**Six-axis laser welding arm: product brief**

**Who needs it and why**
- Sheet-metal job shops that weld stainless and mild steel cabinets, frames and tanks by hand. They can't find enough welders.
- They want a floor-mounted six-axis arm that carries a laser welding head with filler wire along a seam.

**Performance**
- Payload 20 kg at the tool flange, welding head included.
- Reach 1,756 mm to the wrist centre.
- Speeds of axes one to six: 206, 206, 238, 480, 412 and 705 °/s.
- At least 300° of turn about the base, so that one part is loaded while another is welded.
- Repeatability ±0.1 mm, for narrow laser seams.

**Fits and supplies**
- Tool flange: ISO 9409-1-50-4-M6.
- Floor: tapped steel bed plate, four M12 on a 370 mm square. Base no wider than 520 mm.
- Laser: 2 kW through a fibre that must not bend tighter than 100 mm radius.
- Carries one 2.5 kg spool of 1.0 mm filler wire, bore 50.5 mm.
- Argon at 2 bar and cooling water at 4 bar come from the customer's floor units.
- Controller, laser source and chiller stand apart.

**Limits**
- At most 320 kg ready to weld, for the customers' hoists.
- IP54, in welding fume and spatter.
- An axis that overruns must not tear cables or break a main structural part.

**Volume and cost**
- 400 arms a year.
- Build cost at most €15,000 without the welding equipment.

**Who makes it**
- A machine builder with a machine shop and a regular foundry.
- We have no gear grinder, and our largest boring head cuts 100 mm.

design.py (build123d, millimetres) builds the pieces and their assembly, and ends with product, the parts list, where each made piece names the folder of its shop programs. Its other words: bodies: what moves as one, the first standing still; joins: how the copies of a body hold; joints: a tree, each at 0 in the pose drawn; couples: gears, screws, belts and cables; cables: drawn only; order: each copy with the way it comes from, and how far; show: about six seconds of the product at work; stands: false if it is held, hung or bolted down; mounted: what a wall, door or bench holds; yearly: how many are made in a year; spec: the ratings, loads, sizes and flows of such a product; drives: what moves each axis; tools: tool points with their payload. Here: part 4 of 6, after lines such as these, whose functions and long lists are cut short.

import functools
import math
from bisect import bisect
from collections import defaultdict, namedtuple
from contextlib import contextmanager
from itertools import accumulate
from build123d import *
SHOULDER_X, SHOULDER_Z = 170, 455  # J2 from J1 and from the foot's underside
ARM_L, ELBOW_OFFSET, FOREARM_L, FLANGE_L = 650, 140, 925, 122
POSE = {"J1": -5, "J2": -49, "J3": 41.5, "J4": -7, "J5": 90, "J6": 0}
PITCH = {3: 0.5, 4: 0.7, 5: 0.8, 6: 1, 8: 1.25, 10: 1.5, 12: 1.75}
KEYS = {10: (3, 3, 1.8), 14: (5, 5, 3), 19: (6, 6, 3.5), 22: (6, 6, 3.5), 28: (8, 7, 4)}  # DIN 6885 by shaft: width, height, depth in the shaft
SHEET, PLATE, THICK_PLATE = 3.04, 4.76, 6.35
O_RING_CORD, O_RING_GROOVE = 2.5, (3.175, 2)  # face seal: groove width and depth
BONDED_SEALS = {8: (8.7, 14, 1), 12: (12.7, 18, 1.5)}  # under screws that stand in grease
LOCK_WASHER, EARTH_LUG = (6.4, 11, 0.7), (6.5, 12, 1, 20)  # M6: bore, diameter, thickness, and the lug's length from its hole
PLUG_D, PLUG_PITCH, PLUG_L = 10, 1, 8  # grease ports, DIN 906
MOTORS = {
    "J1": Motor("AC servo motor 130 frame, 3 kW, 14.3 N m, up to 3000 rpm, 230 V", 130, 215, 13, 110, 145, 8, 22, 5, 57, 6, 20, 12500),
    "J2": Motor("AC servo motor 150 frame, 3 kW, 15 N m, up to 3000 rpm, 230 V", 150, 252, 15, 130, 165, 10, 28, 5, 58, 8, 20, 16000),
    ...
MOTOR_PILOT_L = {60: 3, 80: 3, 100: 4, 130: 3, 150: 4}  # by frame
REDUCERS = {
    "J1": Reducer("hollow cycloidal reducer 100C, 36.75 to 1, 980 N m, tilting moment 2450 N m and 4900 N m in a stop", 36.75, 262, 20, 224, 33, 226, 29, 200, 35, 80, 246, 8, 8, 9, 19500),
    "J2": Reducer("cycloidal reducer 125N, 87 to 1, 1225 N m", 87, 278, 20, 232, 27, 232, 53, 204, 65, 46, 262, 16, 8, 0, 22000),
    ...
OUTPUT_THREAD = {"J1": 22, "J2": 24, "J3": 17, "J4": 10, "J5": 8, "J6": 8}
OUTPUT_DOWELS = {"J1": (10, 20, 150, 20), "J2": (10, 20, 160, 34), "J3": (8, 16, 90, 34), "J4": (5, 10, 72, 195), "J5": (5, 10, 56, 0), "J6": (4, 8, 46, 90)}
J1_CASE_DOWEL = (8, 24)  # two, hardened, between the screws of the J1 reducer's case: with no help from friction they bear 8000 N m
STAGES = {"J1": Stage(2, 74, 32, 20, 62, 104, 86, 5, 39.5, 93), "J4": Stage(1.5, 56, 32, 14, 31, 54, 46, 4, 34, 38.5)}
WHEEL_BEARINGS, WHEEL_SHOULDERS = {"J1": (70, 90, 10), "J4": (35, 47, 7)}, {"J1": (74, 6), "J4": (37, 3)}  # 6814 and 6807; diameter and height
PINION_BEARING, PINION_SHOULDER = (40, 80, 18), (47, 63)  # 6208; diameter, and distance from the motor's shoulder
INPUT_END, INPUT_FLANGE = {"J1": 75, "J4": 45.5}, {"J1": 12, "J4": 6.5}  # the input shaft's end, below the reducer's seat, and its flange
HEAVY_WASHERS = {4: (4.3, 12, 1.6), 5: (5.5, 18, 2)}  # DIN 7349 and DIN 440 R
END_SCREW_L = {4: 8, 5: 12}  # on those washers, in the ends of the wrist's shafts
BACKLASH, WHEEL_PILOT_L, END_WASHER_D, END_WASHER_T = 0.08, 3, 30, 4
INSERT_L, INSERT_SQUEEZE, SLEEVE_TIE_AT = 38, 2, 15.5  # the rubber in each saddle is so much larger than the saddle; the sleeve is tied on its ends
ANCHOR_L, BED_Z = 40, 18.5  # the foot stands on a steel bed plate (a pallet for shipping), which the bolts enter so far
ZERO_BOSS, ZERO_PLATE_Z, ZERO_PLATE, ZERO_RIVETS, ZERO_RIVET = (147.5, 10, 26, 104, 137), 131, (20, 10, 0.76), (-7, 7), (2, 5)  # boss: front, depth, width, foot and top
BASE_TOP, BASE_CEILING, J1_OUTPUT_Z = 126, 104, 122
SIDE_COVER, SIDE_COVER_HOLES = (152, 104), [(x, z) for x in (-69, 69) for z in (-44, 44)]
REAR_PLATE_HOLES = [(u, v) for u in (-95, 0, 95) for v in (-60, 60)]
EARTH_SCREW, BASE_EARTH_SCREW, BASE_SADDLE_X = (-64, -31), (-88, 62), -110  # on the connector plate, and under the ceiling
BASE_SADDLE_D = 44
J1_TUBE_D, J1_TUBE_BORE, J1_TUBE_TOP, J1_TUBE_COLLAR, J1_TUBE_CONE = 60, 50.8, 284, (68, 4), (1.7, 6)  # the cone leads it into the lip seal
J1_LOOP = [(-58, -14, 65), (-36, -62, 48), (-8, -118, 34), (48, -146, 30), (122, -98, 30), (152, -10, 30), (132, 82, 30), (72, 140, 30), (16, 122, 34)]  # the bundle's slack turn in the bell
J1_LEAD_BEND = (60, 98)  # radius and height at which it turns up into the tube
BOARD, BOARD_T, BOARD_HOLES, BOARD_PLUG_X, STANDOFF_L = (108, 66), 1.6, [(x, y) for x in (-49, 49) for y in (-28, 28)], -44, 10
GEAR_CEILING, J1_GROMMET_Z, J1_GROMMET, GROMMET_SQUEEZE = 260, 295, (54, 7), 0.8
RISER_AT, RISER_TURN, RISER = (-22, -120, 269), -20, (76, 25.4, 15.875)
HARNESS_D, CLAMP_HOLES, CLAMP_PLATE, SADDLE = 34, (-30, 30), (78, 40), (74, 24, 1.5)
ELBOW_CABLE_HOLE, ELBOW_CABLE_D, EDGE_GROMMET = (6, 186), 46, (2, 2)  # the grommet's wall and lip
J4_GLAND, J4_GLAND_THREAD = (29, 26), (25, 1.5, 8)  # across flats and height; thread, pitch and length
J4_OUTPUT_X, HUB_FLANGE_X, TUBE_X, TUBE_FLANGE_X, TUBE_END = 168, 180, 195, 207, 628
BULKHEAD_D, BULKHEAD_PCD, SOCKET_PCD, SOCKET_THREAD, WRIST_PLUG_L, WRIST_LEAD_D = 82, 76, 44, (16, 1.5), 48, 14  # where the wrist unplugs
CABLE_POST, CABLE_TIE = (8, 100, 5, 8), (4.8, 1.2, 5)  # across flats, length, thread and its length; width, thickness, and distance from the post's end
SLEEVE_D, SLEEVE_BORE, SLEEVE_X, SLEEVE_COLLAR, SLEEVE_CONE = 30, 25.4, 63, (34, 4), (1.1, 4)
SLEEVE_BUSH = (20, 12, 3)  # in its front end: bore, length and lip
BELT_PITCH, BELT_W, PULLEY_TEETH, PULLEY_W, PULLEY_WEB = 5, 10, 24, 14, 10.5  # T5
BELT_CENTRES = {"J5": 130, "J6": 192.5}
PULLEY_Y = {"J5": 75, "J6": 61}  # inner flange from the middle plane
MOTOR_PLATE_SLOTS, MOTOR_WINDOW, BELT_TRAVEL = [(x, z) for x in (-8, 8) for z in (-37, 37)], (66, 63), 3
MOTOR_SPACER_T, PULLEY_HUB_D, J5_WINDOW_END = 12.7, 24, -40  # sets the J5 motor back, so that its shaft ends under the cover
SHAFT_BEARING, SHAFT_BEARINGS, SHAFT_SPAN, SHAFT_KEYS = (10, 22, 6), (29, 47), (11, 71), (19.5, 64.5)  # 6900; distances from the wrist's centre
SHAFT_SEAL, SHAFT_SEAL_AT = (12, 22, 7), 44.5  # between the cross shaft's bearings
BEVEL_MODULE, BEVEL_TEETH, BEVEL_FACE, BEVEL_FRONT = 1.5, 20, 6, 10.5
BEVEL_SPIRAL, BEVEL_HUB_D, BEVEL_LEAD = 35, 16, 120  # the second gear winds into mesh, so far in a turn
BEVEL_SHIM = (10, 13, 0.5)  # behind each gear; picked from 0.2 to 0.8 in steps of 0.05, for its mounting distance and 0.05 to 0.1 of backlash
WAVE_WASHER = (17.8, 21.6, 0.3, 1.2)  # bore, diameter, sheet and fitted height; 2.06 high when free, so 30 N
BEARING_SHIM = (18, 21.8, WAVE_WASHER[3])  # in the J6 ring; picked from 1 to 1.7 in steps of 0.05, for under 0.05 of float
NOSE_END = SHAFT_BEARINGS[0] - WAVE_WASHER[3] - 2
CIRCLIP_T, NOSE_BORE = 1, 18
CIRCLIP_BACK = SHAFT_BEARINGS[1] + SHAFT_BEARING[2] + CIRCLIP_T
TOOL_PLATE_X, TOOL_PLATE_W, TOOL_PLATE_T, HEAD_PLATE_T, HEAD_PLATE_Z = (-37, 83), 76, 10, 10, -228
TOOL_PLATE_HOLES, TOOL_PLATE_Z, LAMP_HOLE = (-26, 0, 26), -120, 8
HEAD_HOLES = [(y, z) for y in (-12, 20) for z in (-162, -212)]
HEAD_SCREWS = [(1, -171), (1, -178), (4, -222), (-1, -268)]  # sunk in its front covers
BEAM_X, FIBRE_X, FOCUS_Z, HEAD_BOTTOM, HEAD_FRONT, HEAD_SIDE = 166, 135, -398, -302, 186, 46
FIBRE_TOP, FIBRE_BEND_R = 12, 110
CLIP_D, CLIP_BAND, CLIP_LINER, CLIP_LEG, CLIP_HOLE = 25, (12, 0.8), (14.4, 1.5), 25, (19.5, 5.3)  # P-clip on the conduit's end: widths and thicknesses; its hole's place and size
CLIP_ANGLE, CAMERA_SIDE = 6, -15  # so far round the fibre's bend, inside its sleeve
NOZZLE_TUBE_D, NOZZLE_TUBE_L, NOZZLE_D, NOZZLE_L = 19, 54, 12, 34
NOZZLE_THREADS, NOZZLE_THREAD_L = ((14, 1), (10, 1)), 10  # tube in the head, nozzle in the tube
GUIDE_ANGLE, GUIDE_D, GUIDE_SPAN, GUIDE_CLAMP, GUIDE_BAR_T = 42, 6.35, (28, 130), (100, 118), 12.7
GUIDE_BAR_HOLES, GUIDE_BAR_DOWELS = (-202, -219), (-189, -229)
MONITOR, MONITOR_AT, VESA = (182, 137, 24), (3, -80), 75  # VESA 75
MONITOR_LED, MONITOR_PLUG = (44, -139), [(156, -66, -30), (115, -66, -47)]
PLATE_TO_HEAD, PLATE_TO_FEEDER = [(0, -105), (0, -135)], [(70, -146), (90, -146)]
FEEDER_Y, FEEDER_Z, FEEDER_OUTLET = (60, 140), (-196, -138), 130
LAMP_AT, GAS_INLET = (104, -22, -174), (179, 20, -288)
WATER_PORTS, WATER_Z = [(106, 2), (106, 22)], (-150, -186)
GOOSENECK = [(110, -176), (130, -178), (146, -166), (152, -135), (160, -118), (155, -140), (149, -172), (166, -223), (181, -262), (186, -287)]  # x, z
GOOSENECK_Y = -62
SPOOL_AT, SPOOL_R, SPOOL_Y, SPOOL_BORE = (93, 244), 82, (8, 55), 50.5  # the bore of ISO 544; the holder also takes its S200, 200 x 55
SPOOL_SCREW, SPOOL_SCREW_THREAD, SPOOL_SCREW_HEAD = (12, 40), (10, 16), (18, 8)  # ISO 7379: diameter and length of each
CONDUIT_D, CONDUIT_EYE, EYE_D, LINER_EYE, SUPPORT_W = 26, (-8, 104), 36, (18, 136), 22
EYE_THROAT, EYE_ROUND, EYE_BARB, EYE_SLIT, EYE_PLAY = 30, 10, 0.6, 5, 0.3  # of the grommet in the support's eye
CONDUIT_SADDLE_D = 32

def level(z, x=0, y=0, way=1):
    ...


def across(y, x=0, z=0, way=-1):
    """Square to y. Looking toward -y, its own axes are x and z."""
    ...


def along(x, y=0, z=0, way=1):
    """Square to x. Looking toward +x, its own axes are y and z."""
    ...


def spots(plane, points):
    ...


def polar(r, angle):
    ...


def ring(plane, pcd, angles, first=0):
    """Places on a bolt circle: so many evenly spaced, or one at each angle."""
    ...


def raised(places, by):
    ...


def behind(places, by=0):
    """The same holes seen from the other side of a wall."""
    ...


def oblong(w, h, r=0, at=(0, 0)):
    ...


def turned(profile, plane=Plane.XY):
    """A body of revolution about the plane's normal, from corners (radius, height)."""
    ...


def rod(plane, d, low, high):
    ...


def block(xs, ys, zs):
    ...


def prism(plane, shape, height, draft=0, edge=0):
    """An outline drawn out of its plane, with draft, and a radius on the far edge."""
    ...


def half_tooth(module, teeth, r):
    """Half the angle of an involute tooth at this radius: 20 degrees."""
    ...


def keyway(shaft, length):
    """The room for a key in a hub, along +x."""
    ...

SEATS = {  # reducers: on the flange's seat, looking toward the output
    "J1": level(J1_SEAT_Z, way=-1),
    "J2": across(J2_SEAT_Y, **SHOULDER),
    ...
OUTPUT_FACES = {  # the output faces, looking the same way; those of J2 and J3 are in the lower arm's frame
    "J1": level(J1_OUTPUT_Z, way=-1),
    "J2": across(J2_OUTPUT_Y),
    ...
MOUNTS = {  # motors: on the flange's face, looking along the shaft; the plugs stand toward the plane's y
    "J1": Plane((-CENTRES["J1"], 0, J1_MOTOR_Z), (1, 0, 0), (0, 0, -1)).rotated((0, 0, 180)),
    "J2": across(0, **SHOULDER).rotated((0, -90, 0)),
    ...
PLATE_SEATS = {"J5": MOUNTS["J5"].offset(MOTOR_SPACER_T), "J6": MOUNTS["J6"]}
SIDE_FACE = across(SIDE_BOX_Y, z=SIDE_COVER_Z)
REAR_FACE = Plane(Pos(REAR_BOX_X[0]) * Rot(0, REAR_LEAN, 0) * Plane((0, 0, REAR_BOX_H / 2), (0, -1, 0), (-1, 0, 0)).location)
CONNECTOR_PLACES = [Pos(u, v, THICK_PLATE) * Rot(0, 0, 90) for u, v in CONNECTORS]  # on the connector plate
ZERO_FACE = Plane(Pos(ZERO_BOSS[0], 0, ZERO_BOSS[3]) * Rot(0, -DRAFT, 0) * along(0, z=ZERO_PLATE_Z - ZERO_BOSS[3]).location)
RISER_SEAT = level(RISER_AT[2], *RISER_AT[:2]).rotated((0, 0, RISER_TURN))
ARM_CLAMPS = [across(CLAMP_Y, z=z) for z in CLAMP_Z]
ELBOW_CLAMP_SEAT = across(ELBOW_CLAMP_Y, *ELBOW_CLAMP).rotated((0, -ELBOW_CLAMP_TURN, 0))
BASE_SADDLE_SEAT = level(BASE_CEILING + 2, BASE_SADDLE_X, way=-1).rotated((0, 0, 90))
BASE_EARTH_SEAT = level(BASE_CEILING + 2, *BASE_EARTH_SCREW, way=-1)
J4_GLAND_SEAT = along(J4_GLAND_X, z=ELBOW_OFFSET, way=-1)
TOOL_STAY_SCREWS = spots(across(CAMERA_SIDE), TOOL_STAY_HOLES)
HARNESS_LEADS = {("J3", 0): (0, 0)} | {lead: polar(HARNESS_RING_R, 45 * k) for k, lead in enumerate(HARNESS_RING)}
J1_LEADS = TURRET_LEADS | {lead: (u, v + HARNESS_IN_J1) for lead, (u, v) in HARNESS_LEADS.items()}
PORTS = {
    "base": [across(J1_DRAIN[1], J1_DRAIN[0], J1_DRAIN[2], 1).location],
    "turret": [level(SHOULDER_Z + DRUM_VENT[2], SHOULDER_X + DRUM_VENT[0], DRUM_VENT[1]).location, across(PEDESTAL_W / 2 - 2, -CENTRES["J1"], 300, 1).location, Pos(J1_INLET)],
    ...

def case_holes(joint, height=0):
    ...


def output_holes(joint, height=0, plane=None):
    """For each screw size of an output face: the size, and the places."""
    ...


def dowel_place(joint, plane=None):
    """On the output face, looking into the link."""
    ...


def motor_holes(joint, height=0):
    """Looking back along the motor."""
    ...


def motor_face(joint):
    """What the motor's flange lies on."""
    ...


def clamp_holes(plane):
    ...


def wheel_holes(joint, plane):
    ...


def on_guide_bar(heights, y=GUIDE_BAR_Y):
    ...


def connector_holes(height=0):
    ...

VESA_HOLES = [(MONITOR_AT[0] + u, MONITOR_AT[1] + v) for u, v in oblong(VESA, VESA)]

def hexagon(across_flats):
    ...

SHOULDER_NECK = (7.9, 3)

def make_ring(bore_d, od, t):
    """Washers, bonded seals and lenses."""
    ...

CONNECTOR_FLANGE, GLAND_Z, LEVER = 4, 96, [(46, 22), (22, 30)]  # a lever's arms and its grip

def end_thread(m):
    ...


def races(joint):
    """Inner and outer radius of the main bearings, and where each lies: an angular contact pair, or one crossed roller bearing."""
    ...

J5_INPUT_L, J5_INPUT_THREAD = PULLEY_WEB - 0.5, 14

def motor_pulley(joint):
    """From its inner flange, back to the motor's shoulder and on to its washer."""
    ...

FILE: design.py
def make_bevel_gear(hand):
    """Spiral teeth, of the right (1) or the left (-1) hand. The apex of its cone is at the origin."""
    m, pitch, back = BEVEL_MODULE, BEVEL_MODULE * BEVEL_TEETH / 2, SHAFT_BEARINGS[0] - BEVEL_SHIM[2]
    cone, virtual, front = pitch * math.sqrt(2), BEVEL_TEETH * math.sqrt(2), 1 - BEVEL_FACE / (pitch * math.sqrt(2))
    on_back = lambda h, share=1: ((pitch + h / math.sqrt(2)) * share, (pitch - h / math.sqrt(2)) * share)  # radius and height of a point h above the pitch cone
    flank = [(h, 180 / BEVEL_TEETH - math.sqrt(2) * half_tooth(m, virtual, cone + h)) for h in (-1.25 * m, -0.5 * m, 0.1 * m, 0.6 * m, 1.2 * m)]
    flat = lambda p: p * (2 * pitch / (p.X + p.Z))
    wound = lambda p, share: p.rotate(Axis.Z, hand * math.degrees(math.sqrt(2) * math.tan(math.radians(BEVEL_SPIRAL)) * math.log(share)))
    straight = [flat(Vector(*polar(on_back(h)[0], way * a), on_back(h)[1])) for way, rows in ((1, flank), (-1, flank[::-1])) for h, a in rows]
    heel = [flat(wound(p, p.length / cone)) for p in straight]
    gap = Solid.make_loft([Wire.make_polygon([wound(p, share) * share for p in heel]) for share in (0.6, 0.7, 0.8, 0.9, 1, 1.1)])
    with BuildPart() as gear:
        add(turned([(5, BEVEL_FRONT), (on_back(-1.5 * m, front)[0] - 1, BEVEL_FRONT), on_back(-1.5 * m, front), on_back(m, front), on_back(m), on_back(-2.5 * m),
                    (10, on_back(-2.5 * m)[1]), (10, NOSE_END - 1), (BEVEL_HUB_D / 2, NOSE_END - 1), (BEVEL_HUB_D / 2, back), (5, back)]))
        add([gap.rotate(Axis.Z, (k + 0.5) * 360 / BEVEL_TEETH) for k in range(BEVEL_TEETH)], mode=Mode.SUBTRACT)
        add(level(BEVEL_FRONT) * keyway(10, back - BEVEL_FRONT), mode=Mode.SUBTRACT)
    return gear.part


# ================================================================ welding equipment, in the tool's frame
HEAD_PORTS = [across(GAS_INLET[1], GAS_INLET[0], GAS_INLET[2], 1).location, *spots(level(WATER_Z[0]), WATER_PORTS)]  # gas, water in and out
HEAD_THREADS = [*[(6, at, 12) for at in spots(along(TOOL_PLATE_X[1], way=-1), [(y, -z) for y, z in HEAD_HOLES])], *[(4, at, 9) for at in spots(along(HEAD_FRONT), PLATE_TO_HEAD)],
                *[(5, at, 11) for at in on_guide_bar(GUIDE_BAR_HOLES, HEAD_SIDE) + TOOL_STAY_SCREWS], (LAMP_HOLE, across(LAMP_AT[1], LAMP_AT[0], LAMP_AT[2]).location, 10),
                *[(6, at, 6) for at in HEAD_PORTS]]
MIRROR_Z = -208
LENSES = [level(-170, FIBRE_X), level(-246, BEAM_X), level(-260, BEAM_X)]  # collimator, focusing lens, cover glass
LENS = (20, 3)


def make_laser_head():
    """A wobble welding head: spine, mirror block, motor, drawers, focusing column and camera column."""
    column = lambda xs, ys, zs, corner=-1: prism(level(zs[0]), [(x, y, corner) for x, y in oblong(xs[1] - xs[0], ys[1] - ys[0], at=(sum(xs) / 2, sum(ys) / 2))], zs[1] - zs[0])
    with BuildPart() as head:
        add(column((TOOL_PLATE_X[1], 150), (LAMP_AT[1], 30), (-222, -150)))
        add(column((122, 177), (-42, HEAD_SIDE), (-234, -182), -2))
        add(column((101, 140), (-45, -20), (-216, -190)))
        add(column((170, HEAD_FRONT), (-36, 8), (-226, -187)))
        add(column((170, HEAD_FRONT - 2), (12, 40), (-231, -184)))
        add(column((128, 181), (-32, 24), (-252, -234), -2))
        add(column((138, 183), (-26, 22), (-262, -252)))
        add(column((146, HEAD_FRONT), (-GAS_INLET[1], GAS_INLET[1]), (HEAD_BOTTOM + 8, -262), -3))
        add(rod(level(0, BEAM_X), 26, HEAD_BOTTOM, HEAD_BOTTOM + 8))
        add(column((152, HEAD_FRONT), (CAMERA_SIDE, 20), (-182, -92), -2))
        add([turned([(0, 0), (6, 0), (6, 5, -1), (0, 5)], along(x, 8, z)) for x, z in ((181, -243), (HEAD_FRONT, -279))])  # knobs of the drawers
        add([at * cut for at in spots(along(HEAD_FRONT - 1), HEAD_SCREWS) for cut in (make_ring(3.8, 4.4, 1), prism(Plane.XY, hexagon(1.5), 1))], mode=Mode.SUBTRACT)
        beam = [rod(level(0, FIBRE_X), 14, MIRROR_Z, -150), rod(along(0, z=MIRROR_Z), 16, FIBRE_X - 9, BEAM_X + 9), rod(level(0, BEAM_X), 12, HEAD_BOTTOM, MIRROR_Z)]
        gas = rod(across(0, GAS_INLET[0], GAS_INLET[2], 1), 3, -1.5, GAS_INLET[1]) + rod(along(0, z=GAS_INLET[2]), 2.5, BEAM_X, GAS_INLET[0])
        water = [rod(level(0, *at), 3, WATER_Z[1], WATER_Z[0]) for at in WATER_PORTS] + [rod(across(0, WATER_PORTS[0][0], WATER_Z[1], 1), 4, WATER_PORTS[0][1] - 3, WATER_PORTS[1][1] + 3)]
        add([*beam, gas, *water, *[rod(at, LENS[0], 0, LENS[1]) for at in LENSES], rod(level(HEAD_BOTTOM, BEAM_X), NOZZLE_THREADS[0][0], 0, 10)], mode=Mode.SUBTRACT)
        add([at * rod(Plane.XY, m, -depth, 0) for m, at, depth in HEAD_THREADS], mode=Mode.SUBTRACT)
        add([at * rod(Plane.XY, 4, -8, 0) for at in on_guide_bar(GUIDE_BAR_DOWELS, HEAD_SIDE)], mode=Mode.SUBTRACT)
    return head.part


def make_collimator():
    """With the socket of the fibre."""
    with BuildPart() as barrel:
        add(turned([(0, -150), (15, -150), (15, -118, -1), (13, -118), (13, -84), (15, -84), (15, -66, -1), (11, -66), (11, -24), (12.5, -24), (12.5, -14), (8, -12), (8, FIBRE_TOP), (0, FIBRE_TOP)], level(0, FIBRE_X)))
        add(rod(level(0, FIBRE_X), 14, -150, -90), mode=Mode.SUBTRACT)
    return barrel.part


def make_head_display():
    return block((HEAD_FRONT, HEAD_FRONT + 0.8), (-34, -8), (-214, -198))


def make_head_plug():
    """Of the wobble motor."""
    return turned([(0, 84), (4.5, 84), (5.5, 112), (6, 112), (6, 150, 2), (0, 150)], along(0, -48, -224))


MONITOR_BACK = HEAD_FRONT + PLATE
SCREEN_SEAT = along(MONITOR_BACK + MONITOR[2] - 3)
SCREEN_WELL, SCREEN, SCREEN_VIEW = (oblong(MONITOR[0] - rim, MONITOR[1] - rim - 8, at=(MONITOR_AT[0], MONITOR_AT[1] + 5)) for rim in (25, 28, 38))
MONITOR_THREADS = spots(along(MONITOR_BACK, way=-1), [(y, -z) for y, z in VESA_HOLES])


def make_monitor():
    front = along(MONITOR_BACK + MONITOR[2])
    with BuildPart() as case:
        add(prism(front.offset(-12), oblong(*MONITOR[:2], 3, MONITOR_AT), 12, edge=1.5))
        add(prism(along(MONITOR_BACK), oblong(MONITOR[0] - 40, MONITOR[1] - 14, 6, MONITOR_AT), MONITOR[2] - 12))
        add(prism(SCREEN_SEAT, SCREEN_WELL, 4), mode=Mode.SUBTRACT)
        add([at * rod(Plane.XY, 4, 0, 1) for at in spots(front, [(MONITOR_AT[0] - 50 + 14 * k, MONITOR_AT[1] - 55) for k in range(7)])])  # keys
        add(prism(front, oblong(9, 5, 1, MONITOR_LED), 0.6))
        add([at * rod(Plane.XY, 4, -7, 0) for at in MONITOR_THREADS], mode=Mode.SUBTRACT)
    return case.part


def make_monitor_screen():
    return prism(SCREEN_SEAT.offset(1), SCREEN, 1)


def make_screen_tape():
    return prism(SCREEN_SEAT, SCREEN, 1) - prism(SCREEN_SEAT, SCREEN_VIEW, 1)


FEEDER_X, OUTLET_END = (148, HEAD_FRONT), FEEDER_Z[0] - 36
FEEDER_THREADS = spots(along(HEAD_FRONT), PLATE_TO_FEEDER)
FEEDER_INLET = (BEAM_X, FEEDER_OUTLET, FEEDER_Z[1] + 12)


def make_wire_feeder():
    with BuildPart() as feeder:
        add(prism(along(FEEDER_X[0]), oblong(FEEDER_Y[1] - FEEDER_Y[0], FEEDER_Z[1] - FEEDER_Z[0], 4, (sum(FEEDER_Y) / 2, sum(FEEDER_Z) / 2)), FEEDER_X[1] - FEEDER_X[0]))
        add(turned([(0, 0), (13, 0), (13, 4, 1.5), (9, 4), (9, 2), (0, 2)], along(HEAD_FRONT, 97, -171)))  # the drive roll's knob
        add(rod(along(0, 97, -167), 42, FEEDER_X[0] - 62, FEEDER_X[0]))  # its motor
        add(rod(level(0, *FEEDER_INLET[:2]), 11, FEEDER_Z[1], FEEDER_INLET[2]))
        add([rod(level(0, *FEEDER_INLET[:2]), 2, FEEDER_Z[0], FEEDER_INLET[2]), rod(level(FEEDER_Z[0], *FEEDER_INLET[:2]), 9, 0, 10), *[at * rod(Plane.XY, 4, -9, 0) for at in FEEDER_THREADS]], mode=Mode.SUBTRACT)
    return feeder.part


def make_feeder_outlet():
    return turned([(1, OUTLET_END), (6, OUTLET_END), (6, OUTLET_END + 3), (4.5, OUTLET_END + 3), (4.5, FEEDER_Z[0] + 10), (1, FEEDER_Z[0] + 10)], level(0, *FEEDER_INLET[:2]))


def make_lamp():
    """The camera's lamp, on a gooseneck."""
    foot = across(LAMP_AT[1], LAMP_AT[0], LAMP_AT[2])
    neck = Edge.make_spline([Vector(x, GOOSENECK_Y, z) for x, z in GOOSENECK])
    with BuildPart() as lamp:
        add(turned([(0, -8), (LAMP_HOLE / 2, -8), (LAMP_HOLE / 2, 0), (10, 0), (10, 28), (15, 28, 2), (15, 45, 2), (8, 46), (8, 49, 1.5), (0, 49)], foot))
        add(Solid.sweep(Face(Wire.make_circle(3.5, Plane(neck @ 0, z_dir=neck % 0))), neck))
        add(turned([(0, -4), (5, -4), (13, 16, 30), (11, 44, 4), (0, 44)], Plane(neck @ 1, z_dir=neck % 1)))
    return lamp.part


SPOOL_W, SPOOL_WALL, SPOOL_DRUM_R = SPOOL_Y[1] - SPOOL_Y[0], 6, 46


def make_spool():
    with BuildPart() as reel:
        add(turned([(SPOOL_BORE / 2, 0), (SPOOL_R, 0), (SPOOL_R, SPOOL_WALL), (SPOOL_DRUM_R, SPOOL_WALL), (SPOOL_DRUM_R, SPOOL_W - SPOOL_WALL), (SPOOL_R, SPOOL_W - SPOOL_WALL), (SPOOL_R, SPOOL_W), (SPOOL_BORE / 2, SPOOL_W)]))
        bay = [polar(44, -13), polar(SPOOL_R - 2, -14), polar(SPOOL_R - 2, 0), polar(SPOOL_R - 2, 14), polar(44, 13)]  # between two ribs
        add([at * prism(Plane.XY, bay, 3) for z in (0, SPOOL_W - 3) for at in (Pos(0, 0, z) * Rot(0, 0, 30 * k) for k in range(12))], mode=Mode.SUBTRACT)
        with Locations(*ring(level(SPOOL_W), 2 * SPOOL_R - 10, 12)):
            Hole(1.25)  # for the wire's end
    return reel.part


def make_filler_wire():
    return level(SPOOL_WALL) * make_ring(2 * SPOOL_DRUM_R, 2 * SPOOL_R - 16, SPOOL_W - 2 * SPOOL_WALL)


# ================================================================ the links as they stand in the pose
BASE = Pos(0, 0, BED_Z)
TURRET = BASE * Rot(0, 0, POSE["J1"])
ARM = TURRET * Pos(SHOULDER_X, 0, SHOULDER_Z) * Rot(0, POSE["J2"], 0)
ELBOW = ARM * Pos(0, 0, ARM_L) * Rot(0, POSE["J3"], 0)
BARREL_AXIS = ELBOW * Pos(0, 0, ELBOW_OFFSET)
FOREARM = BARREL_AXIS * Rot(POSE["J4"], 0, 0)
WRIST = FOREARM * Pos(FOREARM_L, 0, 0)
TILT = WRIST * Rot(0, POSE["J5"] - 90, 0)
TOOL = TILT * Rot(0, 0, -POSE["J6"])
# Each axis: the link that carries it, the link that it turns, and their frames
AXES = {
    "J1": ("base", "turret", BASE, TURRET),
    "J2": ("turret", "lower arm", TURRET, ARM),
    "J3": ("lower arm", "elbow", ARM, ELBOW),
    "J4": ("elbow", "forearm", ELBOW, FOREARM),
    "J5": ("forearm", "tilting housing", WRIST, TILT),
    "J6": ("tilting housing", "tool", TILT, TOOL),
}
HOUSED = {"J1": ("turret", TURRET), "J2": ("turret", TURRET), "J3": ("elbow", ELBOW), "J4": ("elbow", BARREL_AXIS), "J5": ("forearm", WRIST), "J6": ("tilting housing", TILT)}  # where each reducer's case is
MOTOR_HOMES = {**HOUSED, "J4": ("elbow", ELBOW), "J6": ("forearm", WRIST)}


# ================================================================ the ways of the bundles
def route(*stretches):
    """Each stretch is a body, its frame, and points in that frame. Gives each point with its body and its way, which is along the circle through its neighbours."""
    bodies, points = zip(*[(body, (frame * Pos(p)).position) for body, frame, *run in stretches for p in run])
    legs = [b - a for a, b in zip(points, points[1:])]
    return list(zip(bodies, points, [(a / a.dot(a) + b / b.dot(b)).normalized() for a, b in zip([legs[0], *legs], [*legs, legs[-1]])]))


def loom(side, *stretches, sense=1):
    """A bundle: the body and a plane square to it at each point. The planes' x is carried along without twist, from the first point (1) or from the last (-1)."""
    planes = []
    for body, point, way in route(*stretches)[::sense]:
        side = (side - way * side.dot(way)).normalized()
        planes.append((body, Plane(point, side, way)))
    return planes[::sense]


def on_loom(bundle, place):
    """Turned like the bundle where it passes this place."""
    nearest = min((plane for _, plane in bundle), key=lambda plane: (plane.origin - place.position).length)
    return Plane(place.position, nearest.x_dir, nearest.z_dir).location


def in_saddle(body, frame, seat, height, way=1, d=HARNESS_D):
    end = INSERT_L / 2
    return body, frame * seat.offset(height + d / 2).location, *[(0, way * v, 0) for v in (-end, 2 - end, end - 2, end)]


def j1_rise():
    bend, z = J1_LEAD_BEND
    return [*[(0, bend + u, z + v) for u, v in (polar(bend, -a) for a in (90, 120, 150, 180))], (0, 0, z + 2)]


BASE_CLAMP = in_saddle("base", BASE, BASE_SADDLE_SEAT, RISER[2], d=BASE_SADDLE_D)
J1_LOOM = loom(Plane(BASE).x_dir, BASE_CLAMP, ("base", BASE, *J1_LOOP, *j1_rise()), ("turret", BASE, *[(0, 0, z) for z in (J1_TUBE_TOP, J1_GROMMET_Z + 2, J1_GROMMET_Z + 4)]), sense=-1)
HARNESS_CLAMPS = [in_saddle("turret", TURRET, RISER_SEAT, RISER[2], way=-1), *[in_saddle("lower arm", ARM, seat, SHEET) for seat in ARM_CLAMPS], in_saddle("elbow", ELBOW, ELBOW_CLAMP_SEAT, SHEET)]
HARNESS_SPANS = [  # after each clamp
    [("turret", TURRET, (-43, -174, 293), (-52, -226, 271)), ("lower arm", ARM, (-241, -275, -3), (-181, -279, 3), (-128, -266, 36), (-29, -270, 76), (-5, -258, 106))],
    [("lower arm", ARM, (-1, -259, 259), (1, -260, 409))],
    [("lower arm", ARM, (-12, -256, 574), (-64, -259, 616), (-125, -259, 693), (-126, -252, 762)), ("elbow", ELBOW, (-189, -196, 94), (-51, -154, 124), (15, -132, 129), (42, -122, 139))],
    [("elbow", ELBOW, (94, -115, 205), (84, -105, 225), (63, -96, 231), (30, -93, 217))],
]
HARNESS_RISE = "turret", TURRET, (-2, -15, 319), (-7, -39, 332), (-8, -63, 324), (-10, -81, 308)
HARNESS_LOOM = loom(Plane(BASE).x_dir, HARNESS_RISE, *[stretch for clamp, span in zip(HARNESS_CLAMPS, HARNESS_SPANS) for stretch in (clamp, *span)], ("elbow", ELBOW, (9, -77, 187), (4, -60, 177)))
SERVICE_LOOP = [(250 + 28 * k, *polar(32, 90 * k)) for k in range(9)]  # two slack turns in the tube, by which the wrist is drawn off and unplugged
SLEEVE_END, SLEEVE_Z = TUBE_END - 96, (CABLE_POST[0] + WRIST_LEAD_D) / 2  # where it lies on the post
IN_GLAND = "elbow", ELBOW * J4_GLAND_SEAT.location, *[(0, 0, z) for z in (J4_GLAND[1], J4_GLAND[1] - 2, -J4_GLAND_THREAD[2], -J4_GLAND_THREAD[2] - 2)]
IN_FOREARM = "forearm", FOREARM, (HUB_FLANGE_X, 0, 0), (HUB_FLANGE_X + 6, 0, 0), (222, 14, -14), *SERVICE_LOOP, (498, 12, 14), *[(SLEEVE_END - run, 0, SLEEVE_Z) for run in (12, 2, 0)]
WRIST_LOOM = loom(Plane(FOREARM).y_dir, ("elbow", ELBOW, (0, -16, 156), (12, -4, 143)), IN_GLAND, IN_FOREARM, sense=-1)

# ================================================================ the pieces
ORANGE, BLACK = "#f9a21c paint", "black paint"
IRON, CAST_ALUMINIUM, ALUMINIUM, STEEL, SHEET_STEEL, ALLOY_STEEL = "ductile iron", "aluminium A356", "aluminium 6061-T6", "steel C45", "mild steel S235", "alloy steel 42CrMo4"
PIECES, PLACES, BODIES, JOINS, STEPS = {}, defaultdict(list), defaultdict(list), [], [[]]


def xyz(v):
    return [round(c, 6) for c in v]


def toward(place, way=(0, 0, 1)):
    return xyz((place * Pos(way)).position - place.position)


def thread(m, place, depth, male=False, pitch=None):
    return {"male": male, "d": m, "pitch": pitch or PITCH[m], "from": xyz(place.position), "to": xyz((place * Pos(0, 0, -depth)).position)}


def made(material, finish, *names, **more):
    PIECES.update({name: {"folder": name.lower().replace(" ", "_"), "material": material, "finish": finish, **more} for name in names})


def bought(name, sold_as, material=None, finish=None, grams=None, **more):
    PIECES[name] = {key: value for key, value in dict(bought=sold_as, material=material, finish=finish, grams=grams, **more).items() if value}
    return name


made(IRON, ORANGE, "Base", "Turret", "Lower arm")
made(CAST_ALUMINIUM, ORANGE, "Elbow", "Forearm tube", "Wrist body", "Tilt housing", "Near cover", "Far cover")
made(ALUMINIUM, ORANGE, "J4 ring", "J4 hub", "J6 ring", "Wrist cheek")
made(SHEET_STEEL, ORANGE, "Side cover", "Connector plate")
made(SHEET_STEEL, BLACK, "Clamp plate", "Conduit support", "Conduit stay", "Tool stay")
made("structural steel S355", BLACK, "Spool bracket")
made(SHEET_STEEL, "zinc steel", "Motor plate", "Wrist bulkhead")
made(ALUMINIUM, "aluminium", "Motor spacer")
made("stainless steel 304", "stainless steel", "Zero plate")
made("spring steel", "spring steel", "Drag spring")
made(ALLOY_STEEL, "bright steel", "J1 wheel", "J1 pinion", "J4 wheel", "J4 pinion")
made(STEEL, "ground steel", "Cable tube", "Cable sleeve", "Bevel shaft")
made(STEEL, "bright steel", "Input cap")
made(STEEL, "blackened steel", "End washer", "Tool flange")
made(ALLOY_STEEL, "blackened steel", "Stop dog", "Stop peg")
made(ALUMINIUM, "#222326 anodised", "Tool plate", "Head plate", "Guide bar", "Guide clamp", "Monitor plate", "Clamp riser", "Spool spindle", "Spool cap")
made(ALUMINIUM, "aluminium", "Nozzle tube", threads=[thread(NOZZLE_THREADS[0][0], Pos(0, 0, -2), 7, True, 1), thread(NOZZLE_THREADS[1][0], Pos(0, 0, NOZZLE_TUBE_L), NOZZLE_THREAD_L + 3, False, 1)])
made("copper", "copper", "Nozzle", threads=[thread(NOZZLE_THREADS[1][0], Pos(0, 0, -2), NOZZLE_THREAD_L, True, 1)])
made("brass C360", "brass", "Wire guide", threads=[thread(6, Pos(0, 0, GUIDE_SPAN[1]), 6, True)])
made("FR4", "green", "Battery board")

for joint, motor in MOTORS.items():
    name = f"{motor.name}, with shaft seal, 24 V brake of {motor.brake} N m and absolute encoder"
    bought(f"{joint} motor stator", name, "aluminium", BLACK, round(0.55 * motor.grams))
    bought(f"{joint} motor rotor", name, "steel", "bright steel", round(0.22 * motor.grams), threads=[thread(motor.end_screw, Pos(0, 0, motor.shaft_l), end_thread(motor))])
    bought(f"{joint} motor brake", name, "steel", BLACK, round(0.17 * motor.grams))
    bought(f"{joint} motor encoder", name, "aluminium", BLACK, round(0.05 * motor.grams))
    for lead in ("power", "encoder"):
        bought(f"{joint} {lead} plug", name, "zinc", "nickel" if motor.frame >= 100 else "black plastic", 45 if motor.frame >= 100 else 2)

REDUCER_PARTS = {"J1": (700, 1400), "J2": (850, 600), "J3": (170, 450), "J4": (110, 340), "J5": (100, 130), "J6": (42, 70)}  # grams of a main bearing and of the input
for joint, reducer in REDUCERS.items():
    finish, (bearing_grams, input_grams) = "blackened steel" if joint == "J6" else ORANGE, REDUCER_PARTS[joint]
    holes = [thread(m, at, OUTPUT_THREAD[joint]) for m, places in output_holes(joint, plane=level(reducer.out)) for at in places]
    bought(f"{joint} reducer case", reducer.name, "steel", finish, round(0.34 * reducer.grams))
    bought(f"{joint} reducer output", reducer.name, "steel", "blackened steel", round(0.66 * reducer.grams - input_grams - bearing_grams * len(races(joint)[2])), threads=holes)
    bought(f"{joint} reducer bearing", reducer.name, "bearing steel", "ground steel", bearing_grams)
    holes = [thread(STAGES[joint].screw, at, INPUT_FLANGE[joint]) for at in behind(wheel_holes(joint, level(-INPUT_END[joint])))] if joint in STAGES else None
    holes = [thread(5, Pos(0, 0, J5_INPUT_L), J5_INPUT_THREAD)] if joint == "J5" else holes
    bought(f"{joint} reducer input", reducer.name, "steel", "ground steel", input_grams, threads=holes)

HEAD_NAME, MONITOR_NAME = "fibre laser wobble welding head 24 V 20 W, for a beam of 2 kW, water-cooled, QBH socket, coaxial camera", "8 inch camera monitor 12 V 8 W, VESA 75"
FEEDER_NAME, SPOOL_NAME = "cold wire feeder 24 V 40 W, 0.8 to 1.6 mm", "spool of 1.0 mm stainless filler wire, 2.5 kg, bore 50.5"
bought("Laser head", HEAD_NAME, "aluminium", "aluminium", 1500, threads=[*(thread(*hole) for hole in HEAD_THREADS), thread(NOZZLE_THREADS[0][0], level(HEAD_BOTTOM, BEAM_X, way=-1).location, 10, pitch=1)])
bought("Collimator", HEAD_NAME, "stainless steel", "stainless steel", 450)
bought("Head optic", HEAD_NAME, "glass", "clear", 2)
bought("Head display", HEAD_NAME, "glass", "#16505a plastic", 2)
bought("Head plug", HEAD_NAME, "PA6", "black plastic", 20)
bought("Monitor", MONITOR_NAME, "ABS", "black plastic", 520, threads=[thread(4, at, 7) for at in MONITOR_THREADS])
bought("Monitor screen", MONITOR_NAME, "glass", "#66759b plastic", 60)
bought("Screen tape", MONITOR_NAME, "foam", "black rubber", 1)
bought("Wire feeder", FEEDER_NAME, "aluminium", BLACK, 850, threads=[thread(4, at, 9) for at in FEEDER_THREADS])
bought("Feeder outlet", FEEDER_NAME, "brass", "brass", 20)
bought("Lamp", "gooseneck LED lamp 12 V 3 W, M8 stud", "steel", "chrome", 210, threads=[thread(LAMP_HOLE, across(LAMP_AT[1], LAMP_AT[0], LAMP_AT[2]).location, 8, True)])
bought("Spool", SPOOL_NAME, "PS", "black plastic", 260)
bought("Filler wire", SPOOL_NAME, "stainless steel", "stainless steel", 2500)
bought("Drag washer", "self-adhesive felt washer 51 x 66 x 3", "felt", "grey felt", 1)
bought("Shoulder screw", f"shoulder screw {SPOOL_SCREW[0]} x {SPOOL_SCREW[1]}, M{SPOOL_SCREW_THREAD[0]}, ISO 7379, 12.9", "alloy steel 12.9", "blackened steel", 58,
       threads=[thread(SPOOL_SCREW_THREAD[0], Pos(0, 0, -SHOULDER_NECK[1]), SPOOL_SCREW_THREAD[1] - SHOULDER_NECK[1], True)])
bought("Push-in fitting", "push-in fitting M6, 6 mm tube, straight, 10 bar", "brass", "nickel", 8, threads=[thread(6, Location(), 4.5, True)])
bought("Guide fitting", "push-in fitting M6 female, 6 mm tube, straight", "brass", "brass", 8, threads=[thread(6, Rot(180, 0, 0), 6)])
bought("Guide tip", "wire feed tip for 1.0 mm wire, bore 1.1, M4", "copper", "copper", 3, threads=[thread(4, Pos(0, 0, GUIDE_SPAN[0]) * Rot(180, 0, 0), 5, True)])
bought("Power connector", "heavy connector size 24 B, bulkhead housing with hood, six modules: 6 x 70 A, 3 x 40 A, 8 x 16 A and 17 x 10 A, 250 V and more, with earth, IP65", "aluminium", "grey paint", 720)
bought("Signal connector", "heavy connector size 10 B, bulkhead housing with hood, 42 x 10 A 250 V and earth, IP65", "aluminium", "grey paint", 380)
for lead, poles in (("power", "M-coded, 5 poles and earth, 8 A 630 V"), ("encoder", "A-coded, 8 poles, 2 A 30 V")):
    bought(f"Wrist {lead} connector", f"M12 panel socket with straight plug, {poles}, IP67", "brass", "nickel", 30, threads=[thread(SOCKET_THREAD[0], Location(), 7, True, SOCKET_THREAD[1])])
for name, d in (("Base saddle", BASE_SADDLE_D), ("Harness saddle", HARNESS_D), ("Conduit saddle", CONDUIT_SADDLE_D)):
    bought(name, f"two-hole pipe saddle {d} mm, M5", "steel", "zinc steel", d)
for name, d, leads, grams in (("Base insert", BASE_SADDLE_D, J1_LEADS, 50), ("Harness insert", HARNESS_D, HARNESS_LEADS, 32)):
    bought(name, f"split strain relief grommet for a {d} mm clamp, {INSERT_L} long, {len(leads)} cables, EPDM 60 Shore A", "rubber", "#c9cace plastic", grams)
bought("Conduit liner", f"split clamp liner {CONDUIT_D} x {CONDUIT_SADDLE_D + INSERT_SQUEEZE} x {INSERT_L}, EPDM 60 Shore A", "rubber", "black rubber", 17)
for part, material, finish, grams in (("band", "zinc steel", "blackened steel", 9), ("liner", "rubber", "black rubber", 2.5)):
    bought(f"Conduit clip {part}", f"rubber-lined conduit clamp {CLIP_D} x {CLIP_BAND[0]} with a long leg, one M5 screw", material, finish, grams)
bought("Sleeve tie", f"cable tie {CABLE_TIE[0]} x 160, natural", "PA6", "white plastic", 0.9, flexible=True)
bought("Zero rivet", f"round head grooved pin ISO 8746 {ZERO_RIVET[0]} x {ZERO_RIVET[1]}", "steel", "zinc steel", 0.2)
bought("Case dowel", f"hardened dowel pin {J1_CASE_DOWEL[0]} m6 x {J1_CASE_DOWEL[1]}, steel, ISO 8734", "bearing steel", "ground steel", 9.4)
bought("Cable post", f"hexagon spacer M{CABLE_POST[2]} x {CABLE_POST[1]}, {CABLE_POST[0]} across flats, with stud", "steel", "zinc steel", 43, threads=[thread(CABLE_POST[2], Location(), CABLE_POST[3], True)])
bought("Cable tie", f"cable tie {CABLE_TIE[0]} x 120, heat-stabilised", "PA6", "black plastic", 0.7, flexible=True)
bought("Nut M6", "ISO4032 M6", finish="zinc steel")
bought("Earth lock washer", "serrated lock washer DIN 6798 A, M6", "spring steel", "zinc steel", 0.4)
bought("Earth lug", "nickel-plated ring terminal, M6, 4 mm2", "copper", "nickel", 1.5)
bought("Buffer", "polyurethane buffer 44 x 32 x 12, 90 Shore A, on a 3 mm steel plate, two M5", "TPU", "black plastic", 40)
bought("Vent plug", "long taper screw plug M10x1, steel, hexagon socket 5", "mild steel S235", "blackened steel", 8, threads=[thread(PLUG_D, Location(), PLUG_L, True, PLUG_PITCH)])
for name, finish in (("Grease plug", "blackened steel"), ("Painted grease plug", ORANGE)):
    bought(name, "taper screw plug DIN906 M10x1, steel, hexagon socket 5", "mild steel S235", finish, 4, threads=[thread(PLUG_D, Location(), PLUG_L, True, PLUG_PITCH)])
bought("J1 shaft seal", "rotary shaft seal 60 x 80 x 8, type A, nbr", "rubber", "black rubber", 35)
bought("J4 shaft seal", "rotary shaft seal 30 x 47 x 7, type A, nbr", "rubber", "black rubber", 16)
bought("Cross shaft seal", "rotary shaft seal 12 x 22 x 7, type A, fkm", "rubber", "black rubber", 4)
bought("Pulley", "timing pulley T5, 24 teeth, 10 mm belt, bore 14, keyway", "aluminium", "aluminium", 32)
for joint in BELT_CENTRES:
    bought(f"{joint} motor pulley", f"timing pulley T5, 24 teeth, 10 mm belt, bore 14, keyway, hub {PULLEY_HUB_D} x {sum(motor_pulley(joint)):g}", "aluminium", "aluminium", 44)
bought("Cross shaft pulley", "timing pulley T5, 24 teeth, 10 mm belt, bore 10, keyway", "aluminium", "aluminium", 36)
for joint, span in BELT_CENTRES.items():
    bought(f"{joint} belt", f"timing belt T5, 10 wide, endless, {2 * span + PULLEY_TEETH * BELT_PITCH:g} long", "rubber", "black rubber", 11, flexible=True)
for hand in ("left", "right"):
    bought(f"{hand.title()} bevel gear", f"spiral mitre gear module {BEVEL_MODULE}, {BEVEL_TEETH} teeth, {BEVEL_SPIRAL} degrees, {hand} hand, case-hardened and ground, bore 10, keyway", "steel", "ground steel", 38)
bought("Bevel shim", f"shim ring {' x '.join(map(str, BEVEL_SHIM))}, from a set of 0.2 to 0.8", "spring steel", "bright steel", 0.2)
bought("Bearing shim", f"outer ring shim {' x '.join(map(str, BEARING_SHIM))}, from a set of 1 to 1.7", "spring steel", "bright steel", 1.1)
bought("Wave washer", "wave spring washer for bearing 608, 21.6 x 17.8 x 0.3, 30 N", "spring steel", "bright steel", 0.28, flexible=True)
bought("Key", "round-ended key DIN 6885 A, 3 x 3 x 10", "steel C45", "bright steel", 0.65)
bought("Circlip", "bore circlip DIN 472 22 x 1, groove 23 x 1.1", "spring steel", "blackened spring steel", 1, flexible=True)
for side, grams in (("inner", 10), ("outer", 14)):
    bought(f"Sealed shaft bearing {side} ring", "deep groove ball bearing 6900-2RS, 10 x 22 x 6, sealed, greased for life", "bearing steel", "ground steel", 0.4 * grams)
    bought(f"Trunnion bearing {side} ring", "thin section bearing 30 x 42 x 7, radial, sealed, 2.9 kN", "bearing steel", "ground steel", grams)
for name, number, size, grams in (("J1 wheel", 6814, WHEEL_BEARINGS["J1"], 135), ("J4 wheel", 6807, WHEEL_BEARINGS["J4"], 28), ("J1 pinion", 6208, PINION_BEARING, 370), ("Shaft", 6900, SHAFT_BEARING, 10)):
    for side, share in (("inner", 0.4), ("outer", 0.6)):
        bought(f"{name} bearing {side} ring", f"deep groove ball bearing {number}, {' x '.join(map(str, size))}, open", "bearing steel", "ground steel", round(share * grams))
for (m, (_, od, t)), standard in zip(HEAVY_WASHERS.items(), ("DIN 7349", "DIN 440 R")):
    bought(f"Heavy washer M{m}", f"heavy washer {standard} M{m}, {od} x {t}, zinc steel", "mild steel S235", "zinc steel", {4: 1.2, 5: 3.6}[m])
for m, (bore_d, od, t) in BONDED_SEALS.items():
    bought(f"Bonded seal M{m}", f"bonded seal {bore_d} x {od} x {t}, steel with an NBR lip", "steel", "zinc steel", {8: 0.7, 12: 1.4}[m])
bought("Conduit grommet", f"open snap grommet for a {EYE_D} mm hole, rounded {EYE_THROAT} mm throat, nylon", "PA6", "black plastic", 3.7)
bought("J1 grommet", f"split cable entry grommet for a {J1_GROMMET[0]} mm hole, {len(J1_LEADS)} cables, NBR", "rubber", "black rubber", 32)
bought("Elbow grommet", f"edge grommet for a {ELBOW_CABLE_D} mm hole in an 11 mm wall, EPDM", "rubber", "black rubber", 8)

bought("Sleeve grommet", f"open plug grommet for a {SLEEVE_BORE} mm bore, {SLEEVE_BUSH[0]} inside, NBR", "rubber", "black rubber", 4)
bought("J4 gland", f"split cable gland M{J4_GLAND_THREAD[0]} x {J4_GLAND_THREAD[1]} with an insert for four 5 mm cables, IP66", "PA6", "black plastic", 20,
       threads=[thread(J4_GLAND_THREAD[0], Location(), J4_GLAND_THREAD[2], True, J4_GLAND_THREAD[1])])
bought("Standoff", "blind self-clinching standoff M3 x 10, for a 4.2 mm hole", "steel", ORANGE, 0.7, threads=[thread(3, Pos(0, 0, STANDOFF_L), 6.5)])


# ================================================================ putting it together
# Cap screws are class 12.9. In iron and steel they are tightened to 2, 4.5, 9, 15, 37, 73 and 128 N m for M3 to M12; in aluminium to 60% of that.
# Every screw but the spool's goes in with medium threadlocker. The four covers, the wrist's bulkhead, the input cap and the J6 ring are bedded in liquid sealant,
# and the gear rooms are filled with grease through their ports; none of these three is a piece
def lay(name, body, *places):
    """Copies of a piece on a body. Gives their names."""
    names = [f"{name}-{len(PLACES[name]) + k + 1}" for k in range(len(places))]
    PLACES[name] += places
    BODIES[body] += names
    return names


def put(names, way, travel):
    STEPS[-1].append({"put": names, "from": way, "travel": travel} if STEPS[-1] else {"put": names})
    return names


def fit(name, body, *places, way=(0, 0, 1), travel=60):
    """One step: the way that it comes from is given in the piece's own axes."""
    return put(lay(name, body, *places), toward(places[0], way), travel)


def join(how, *names):
    JOINS.append([*(name for copies in names for name in copies), how])


@contextmanager
def group(name, frame, way, travel, **more):
    """What is built on the bench first, and then goes on as one."""
    STEPS.append([])
    yield
    steps = STEPS.pop()
    STEPS[-1].append({"group": name, "steps": steps})
    STEPS[-1].append({"put": [f"@{name}"], "from": toward(frame, way), "travel": travel, **more} if len(STEPS[-1]) > 1 else {"put": [f"@{name}"]})


SCREWS = {"Cap screw": "ISO4762", "Button screw": "ISO7380", "Countersunk screw": "ISO10642", "Hex bolt": "ISO4017", "Set screw": "ISO4026"}


def screws(m, length, body, frame, places, kind="Cap screw", finish=None):
    name = f"{'Painted ' + kind.lower() if finish == ORANGE else kind} M{m}x{length}"
    bought(name, f"{SCREWS[kind]} M{m}x{length}" + " 12.9" * (kind == "Cap screw"), finish=finish or ("blackened steel" if kind in ("Cap screw", "Set screw") else "zinc steel"))
    return fit(name, body, *(frame * at for at in places), travel=length + 2)


def washers(m, body, frame, places):
    return fit(bought(f"Washer M{m}", f"ISO7089 M{m}"), body, *(frame * at for at in places), travel=8)


def dowels(d, length, body, frame, places):
    return fit(bought(f"Dowel {d}x{length}", f"ISO2338 {d}x{length}"), body, *(frame * at for at in places), travel=length)


def o_ring(d, body, frame, plane, cord=O_RING_CORD, depth=O_RING_GROOVE[1]):
    """In its groove in this face."""
    name = bought(f"O-ring {d}", f"ORING {d}x{cord}")
    return fit(name, body, frame * plane.offset(-depth / 2).location, travel=130)


def grease_plugs(body, frame, places, name="Grease plug"):
    for at in places:
        fit(name, body, frame * at, travel=10)


def pilot_o_ring(joint):
    """Under the end of a motor's spigot."""
    o_ring(MOTORS[joint].pilot - round(2 * O_RING_CORD), *MOTOR_HOMES[joint], motor_face(joint).offset(-MOTOR_PILOT_L[MOTORS[joint].frame]))


def earth_screw(body, frame, place, length, lug=False):
    """On bare metal, which the lock washer bites."""
    fit("Earth lock washer", body, frame * place, travel=8)
    place = place * Pos(0, 0, LOCK_WASHER[2])
    if lug:
        fit("Earth lug", body, frame * place, travel=8)
        place = place * Pos(0, 0, EARTH_LUG[2])
    washers(6, body, frame, [place])
    screws(6, length, body, frame, raised([place], 1.6), "Hex bolt")


def reducer_unit(joint, input_body, input_place, way=(0, 0, 1), travel=140):
    (body, frame), (carrier, driven, *_) = HOUSED[joint], AXES[joint]
    seat = frame * SEATS[joint].location
    output = output_frame(joint) * OUTPUT_FACES[joint].offset(-REDUCERS[joint].out).location
    names = lay(f"{joint} reducer case", body, seat) + lay(f"{joint} reducer bearing", body, *(seat * Pos(0, 0, low) for low, _ in races(joint)[2]))
    d, length, *_ = OUTPUT_DOWELS[joint]
    with group(f"{joint} reducer with dowel", seat, way, travel):
        put(names + lay(f"{joint} reducer output", output_body(joint), output) + lay(f"{joint} reducer input", input_body, input_place), toward(seat, way), travel)
        join("press", dowels(d, length, output_body(joint), output_frame(joint), raised(dowel_place(joint), -length / 2)), [f"{joint} reducer output-1"])


def output_body(joint):
    return next(body for body in AXES[joint][:2] if body != HOUSED[joint][0])


def output_frame(joint):
    return AXES[joint][2 + AXES[joint].index(output_body(joint))]


def case_screws(joint, length, finish=ORANGE):
    screws(REDUCERS[joint].screw, length, *HOUSED[joint], case_holes(joint, REDUCERS[joint].flange), finish=finish)


def output_screws(joint, length, grips, finish=None):
    for (m, places), grip in zip(output_holes(joint), grips):
        screws(m, length, output_body(joint), output_frame(joint), raised(places, grip), finish=finish)


def motor_place(joint):
    return MOTOR_HOMES[joint][1] * MOUNTS[joint].location


def rotor_place(joint):
    return motor_place(joint) * Rot(0, 0, 180 / PULLEY_TEETH if joint == "J6" else 0)  # the J6 belt spans an odd half tooth


def motor_unit(joint, travel=120):
    body, place = MOTOR_HOMES[joint][0], motor_place(joint)
    fixed = [f"{joint} motor {part}" for part in ("stator", "brake", "encoder")] + [f"{joint} {lead} plug" for lead in ("power", "encoder")]
    put([copy for name in fixed for copy in lay(name, body, place)] + lay(f"{joint} motor rotor", f"{joint} rotor", rotor_place(joint)), toward(place, (0, 0, -1)), travel)


def motor_screws(joint, length):
    screws(MOTORS[joint].screw, length, *MOTOR_HOMES[joint], motor_holes(joint, MOTORS[joint].flange))


def input_stage(joint, length):
    """A hollow reducer with its wheel."""
    s, place = STAGES[joint], HOUSED[joint][1] * SEATS[joint].location * Rot(0, 0, 180 / STAGES[joint].wheel)
    reducer_unit(joint, f"{joint} input", place)
    seat = place * level(-INPUT_END[joint], way=-1).location
    fit(f"{joint} wheel", f"{joint} input", seat)
    screws(s.screw, length, f"{joint} input", seat, wheel_holes(joint, level(s.width - s.screw - 0.5)))
    bearing(f"{joint} wheel bearing", HOUSED[joint][0], f"{joint} input", seat * Pos(0, 0, s.width + WHEEL_SHOULDERS[joint][1]), 1, 20)
    join("press", [f"{joint} wheel bearing inner ring-1", f"{joint} wheel-1"])


def pinion_motor(joint, length, fixing):
    body, seat = f"{joint} rotor", motor_place(joint) * Pos(0, 0, MOTORS[joint].shoulder)
    with group(f"{joint} motor with pinion", seat, (0, 0, -1), 160):
        motor_unit(joint)
        if joint == "J1":
            with group("J1 pinion with bearing", seat, (0, 0, 1), 60):
                fit("J1 pinion", body, seat)
                bearing("J1 pinion bearing", "turret", body, seat * Pos(0, 0, PINION_SHOULDER[1] - PINION_BEARING[2]), -1)
                join("press", ["J1 pinion bearing inner ring-1", "J1 pinion-1"])
        else:
            fit(f"{joint} pinion", body, seat)
        fit("End washer", body, seat * Pos(0, 0, STAGES[joint].pinion_l))
        screws(6, length, body, seat, [Pos(0, 0, STAGES[joint].pinion_l + END_WASHER_T)])
    motor_screws(joint, fixing)


def end_screw(m, body, place):
    fit(f"Heavy washer M{m}", body, place, travel=10)
    screws(m, END_SCREW_L[m], body, place, [Pos(0, 0, HEAVY_WASHERS[m][2])], "Button screw")


def pulley(name, body, place, web=PULLEY_WEB):
    fit(name, body, place, travel=32)
    end_screw(4 if name == "Cross shaft pulley" else 5, body, place * Pos(0, 0, web))


def belt_motor(joint):
    place, seat, (hub, web) = motor_place(joint), WRIST * PLATE_SEATS[joint].location, motor_pulley(joint)
    with group(f"{joint} motor on its plate", place, (0, 0, 1), 140):
        motor_unit(joint)
        if joint == "J5":
            fit("Motor spacer", "forearm", place, travel=34)
        fit("Motor plate", "forearm", seat, travel=34)
        motor_screws(joint, 25 if joint == "J5" else 12)
        pulley(f"{joint} motor pulley", f"{joint} rotor", rotor_place(joint) * Pos(0, 0, MOTORS[joint].shoulder + hub), web)
    screws(4, 14, "forearm", seat, spots(level(PLATE), MOTOR_PLATE_SLOTS))


def belt(joint, way):
    """An endless belt goes on together with its driven pulley, and the motor is slid back to tension it; "wound" is the nearest word"""
    STEPS[-1].append({"put": lay(f"{joint} belt", "forearm", WRIST * across(way * PULLEY_Y[joint], way=way).location), "in_place": "wound"})


def bearing(name, outer_body, inner_body, place, way, travel=70):
    put(lay(f"{name} outer ring", outer_body, place) + lay(f"{name} inner ring", inner_body, place), toward(place, (0, 0, way)), travel)


def bevel_cartridge(housing, washer, gear, body, place, turn, sealed=False):
    """A shaft on two bearings in its housing, with a shimmed mitre gear on the inner end. A lip seal between the bearings keeps the grease from the belt.
    A wave washer preloads the cross shaft's bearings against the circlip. The J6 input has a solid shim there, since its wave generator thrusts both ways."""
    shaft, (first, second), sunk = place * Rot(0, 0, turn), SHAFT_BEARINGS, KEYS[10][2]
    key = lambda z: fit("Key", body, shaft * along(5 - sunk, z=z).location, travel=4)

    def outer_end(name):
        bearing(name, "tilting housing", body, place * Pos(0, 0, second), 1)
        key(SHAFT_KEYS[1])

    fit(housing, "tilting housing", place)
    fit(washer, "tilting housing", place * Pos(0, 0, first - WAVE_WASHER[3]), travel=70)
    with group(f"{body} with bearings", place, (0, 0, 1), 90):
        fit("Bevel shaft", body, shaft)
        bearing("Shaft bearing", "tilting housing", body, place * Pos(0, 0, first), -1)
        if not sealed:
            outer_end("Shaft bearing")
    if sealed:
        join("press", fit("Cross shaft seal", "tilting housing", place * level(SHAFT_SEAL_AT, way=-1).location, way=(0, 0, -1), travel=40), [f"{housing}-1"])
        outer_end("Sealed shaft bearing")
    join("snap", fit("Circlip", "tilting housing", place * Pos(0, 0, CIRCLIP_BACK - CIRCLIP_T)), [f"{housing}-1"])
    fit("Bevel shim", body, shaft * Pos(0, 0, first - BEVEL_SHIM[2]), way=(0, 0, -1), travel=25)
    key(SHAFT_KEYS[0])
    fit(gear, body, shaft, way=(0, 0, -1), travel=25)
    end_screw(4, body, shaft * level(BEVEL_FRONT, way=-1).location)


def harness_clamp(body, frame, seat, under, height, length, ties=(-1, 1)):
    """The saddle's screws squeeze the rubber insert on the leads, and the sleeve is tied on the insert's ends."""
    kind, d, bundle = ("Base", BASE_SADDLE_D, J1_LOOM) if body == "base" else ("Harness", HARNESS_D, HARNESS_LOOM)
    middle, up = frame * seat.offset(height + d / 2).location, toward(frame * seat.location)
    fit(under, body, frame * seat.location)
    insert = put(lay(f"{kind} insert", body, on_loom(bundle, middle)), up, 5)
    join("clamp", fit(f"{kind} saddle", body, frame * seat.offset(height).location), insert)
    screws(5, length, body, frame, clamp_holes(seat.offset(height + SADDLE[2])))
    for way in ties:
        tie = lay("Sleeve tie", body, middle * across(way * SLEEVE_TIE_AT).location)
        STEPS[-1].append({"put": tie, "in_place": "tied"})
        join("tie", tie, insert)


def build_base():
    """On an open stand, so that its underside can be reached."""
    fit("Base", "base", BASE)
    harness_clamp("base", BASE, BASE_SADDLE_SEAT, "Clamp riser", RISER[2], 25, ties=())
    earth_screw("base", BASE, BASE_EARTH_SEAT.location, 12, lug=True)
    join("press", fit("Cable tube", "base", BASE * Pos(0, 0, J1_OUTPUT_Z - J1_TUBE_COLLAR[1])), ["Base-1"])
    o_ring(110, "base", BASE, level(J1_OUTPUT_Z))
    grease_plugs("base", BASE, PORTS["base"])
    fit("Zero plate", "base", BASE * ZERO_FACE.location, travel=8)
    for rivet in fit("Zero rivet", "base", *(BASE * at for at in spots(ZERO_FACE.offset(ZERO_PLATE[2]), [(u, 0) for u in ZERO_RIVETS])), travel=8):
        join("press", [rivet, "Base-1"])
    panel = BASE * REAR_FACE.location
    with group("connector panel", panel, (0, 0, 1), 60):
        fit("Connector plate", "base", panel)
        for name, place in zip(("Power connector", "Signal connector"), CONNECTOR_PLACES):
            fit(name, "base", panel * place)
        screws(4, 10, "base", panel, connector_holes(CONNECTOR_FLANGE))
        earth_screw("base", panel, Pos(*EARTH_SCREW, THICK_PLATE), 10)
    screws(5, 16, "base", panel, spots(level(THICK_PLATE), REAR_PLATE_HOLES), finish=ORANGE)
    lid = BASE * SIDE_FACE.location
    inward = lid * level(SHEET, way=-1).location
    with group("battery cover", lid, (0, 0, 1), 60):
        fit("Side cover", "base", lid)
        for standoff in fit("Standoff", "base", *(inward * at for at in spots(Plane.XY, BOARD_HOLES)), way=(0, 0, -1), travel=12):
            join("press", [standoff, "Side cover-1"])  # clinched: the sheet flows into a groove in its shank
        fit("Battery board", "base", inward * Pos(0, 0, STANDOFF_L))
        screws(3, 6, "base", inward, spots(level(STANDOFF_L + BOARD_T), BOARD_HOLES))
    screws(5, 12, "base", lid, spots(level(SHEET), SIDE_COVER_HOLES), finish=ORANGE)
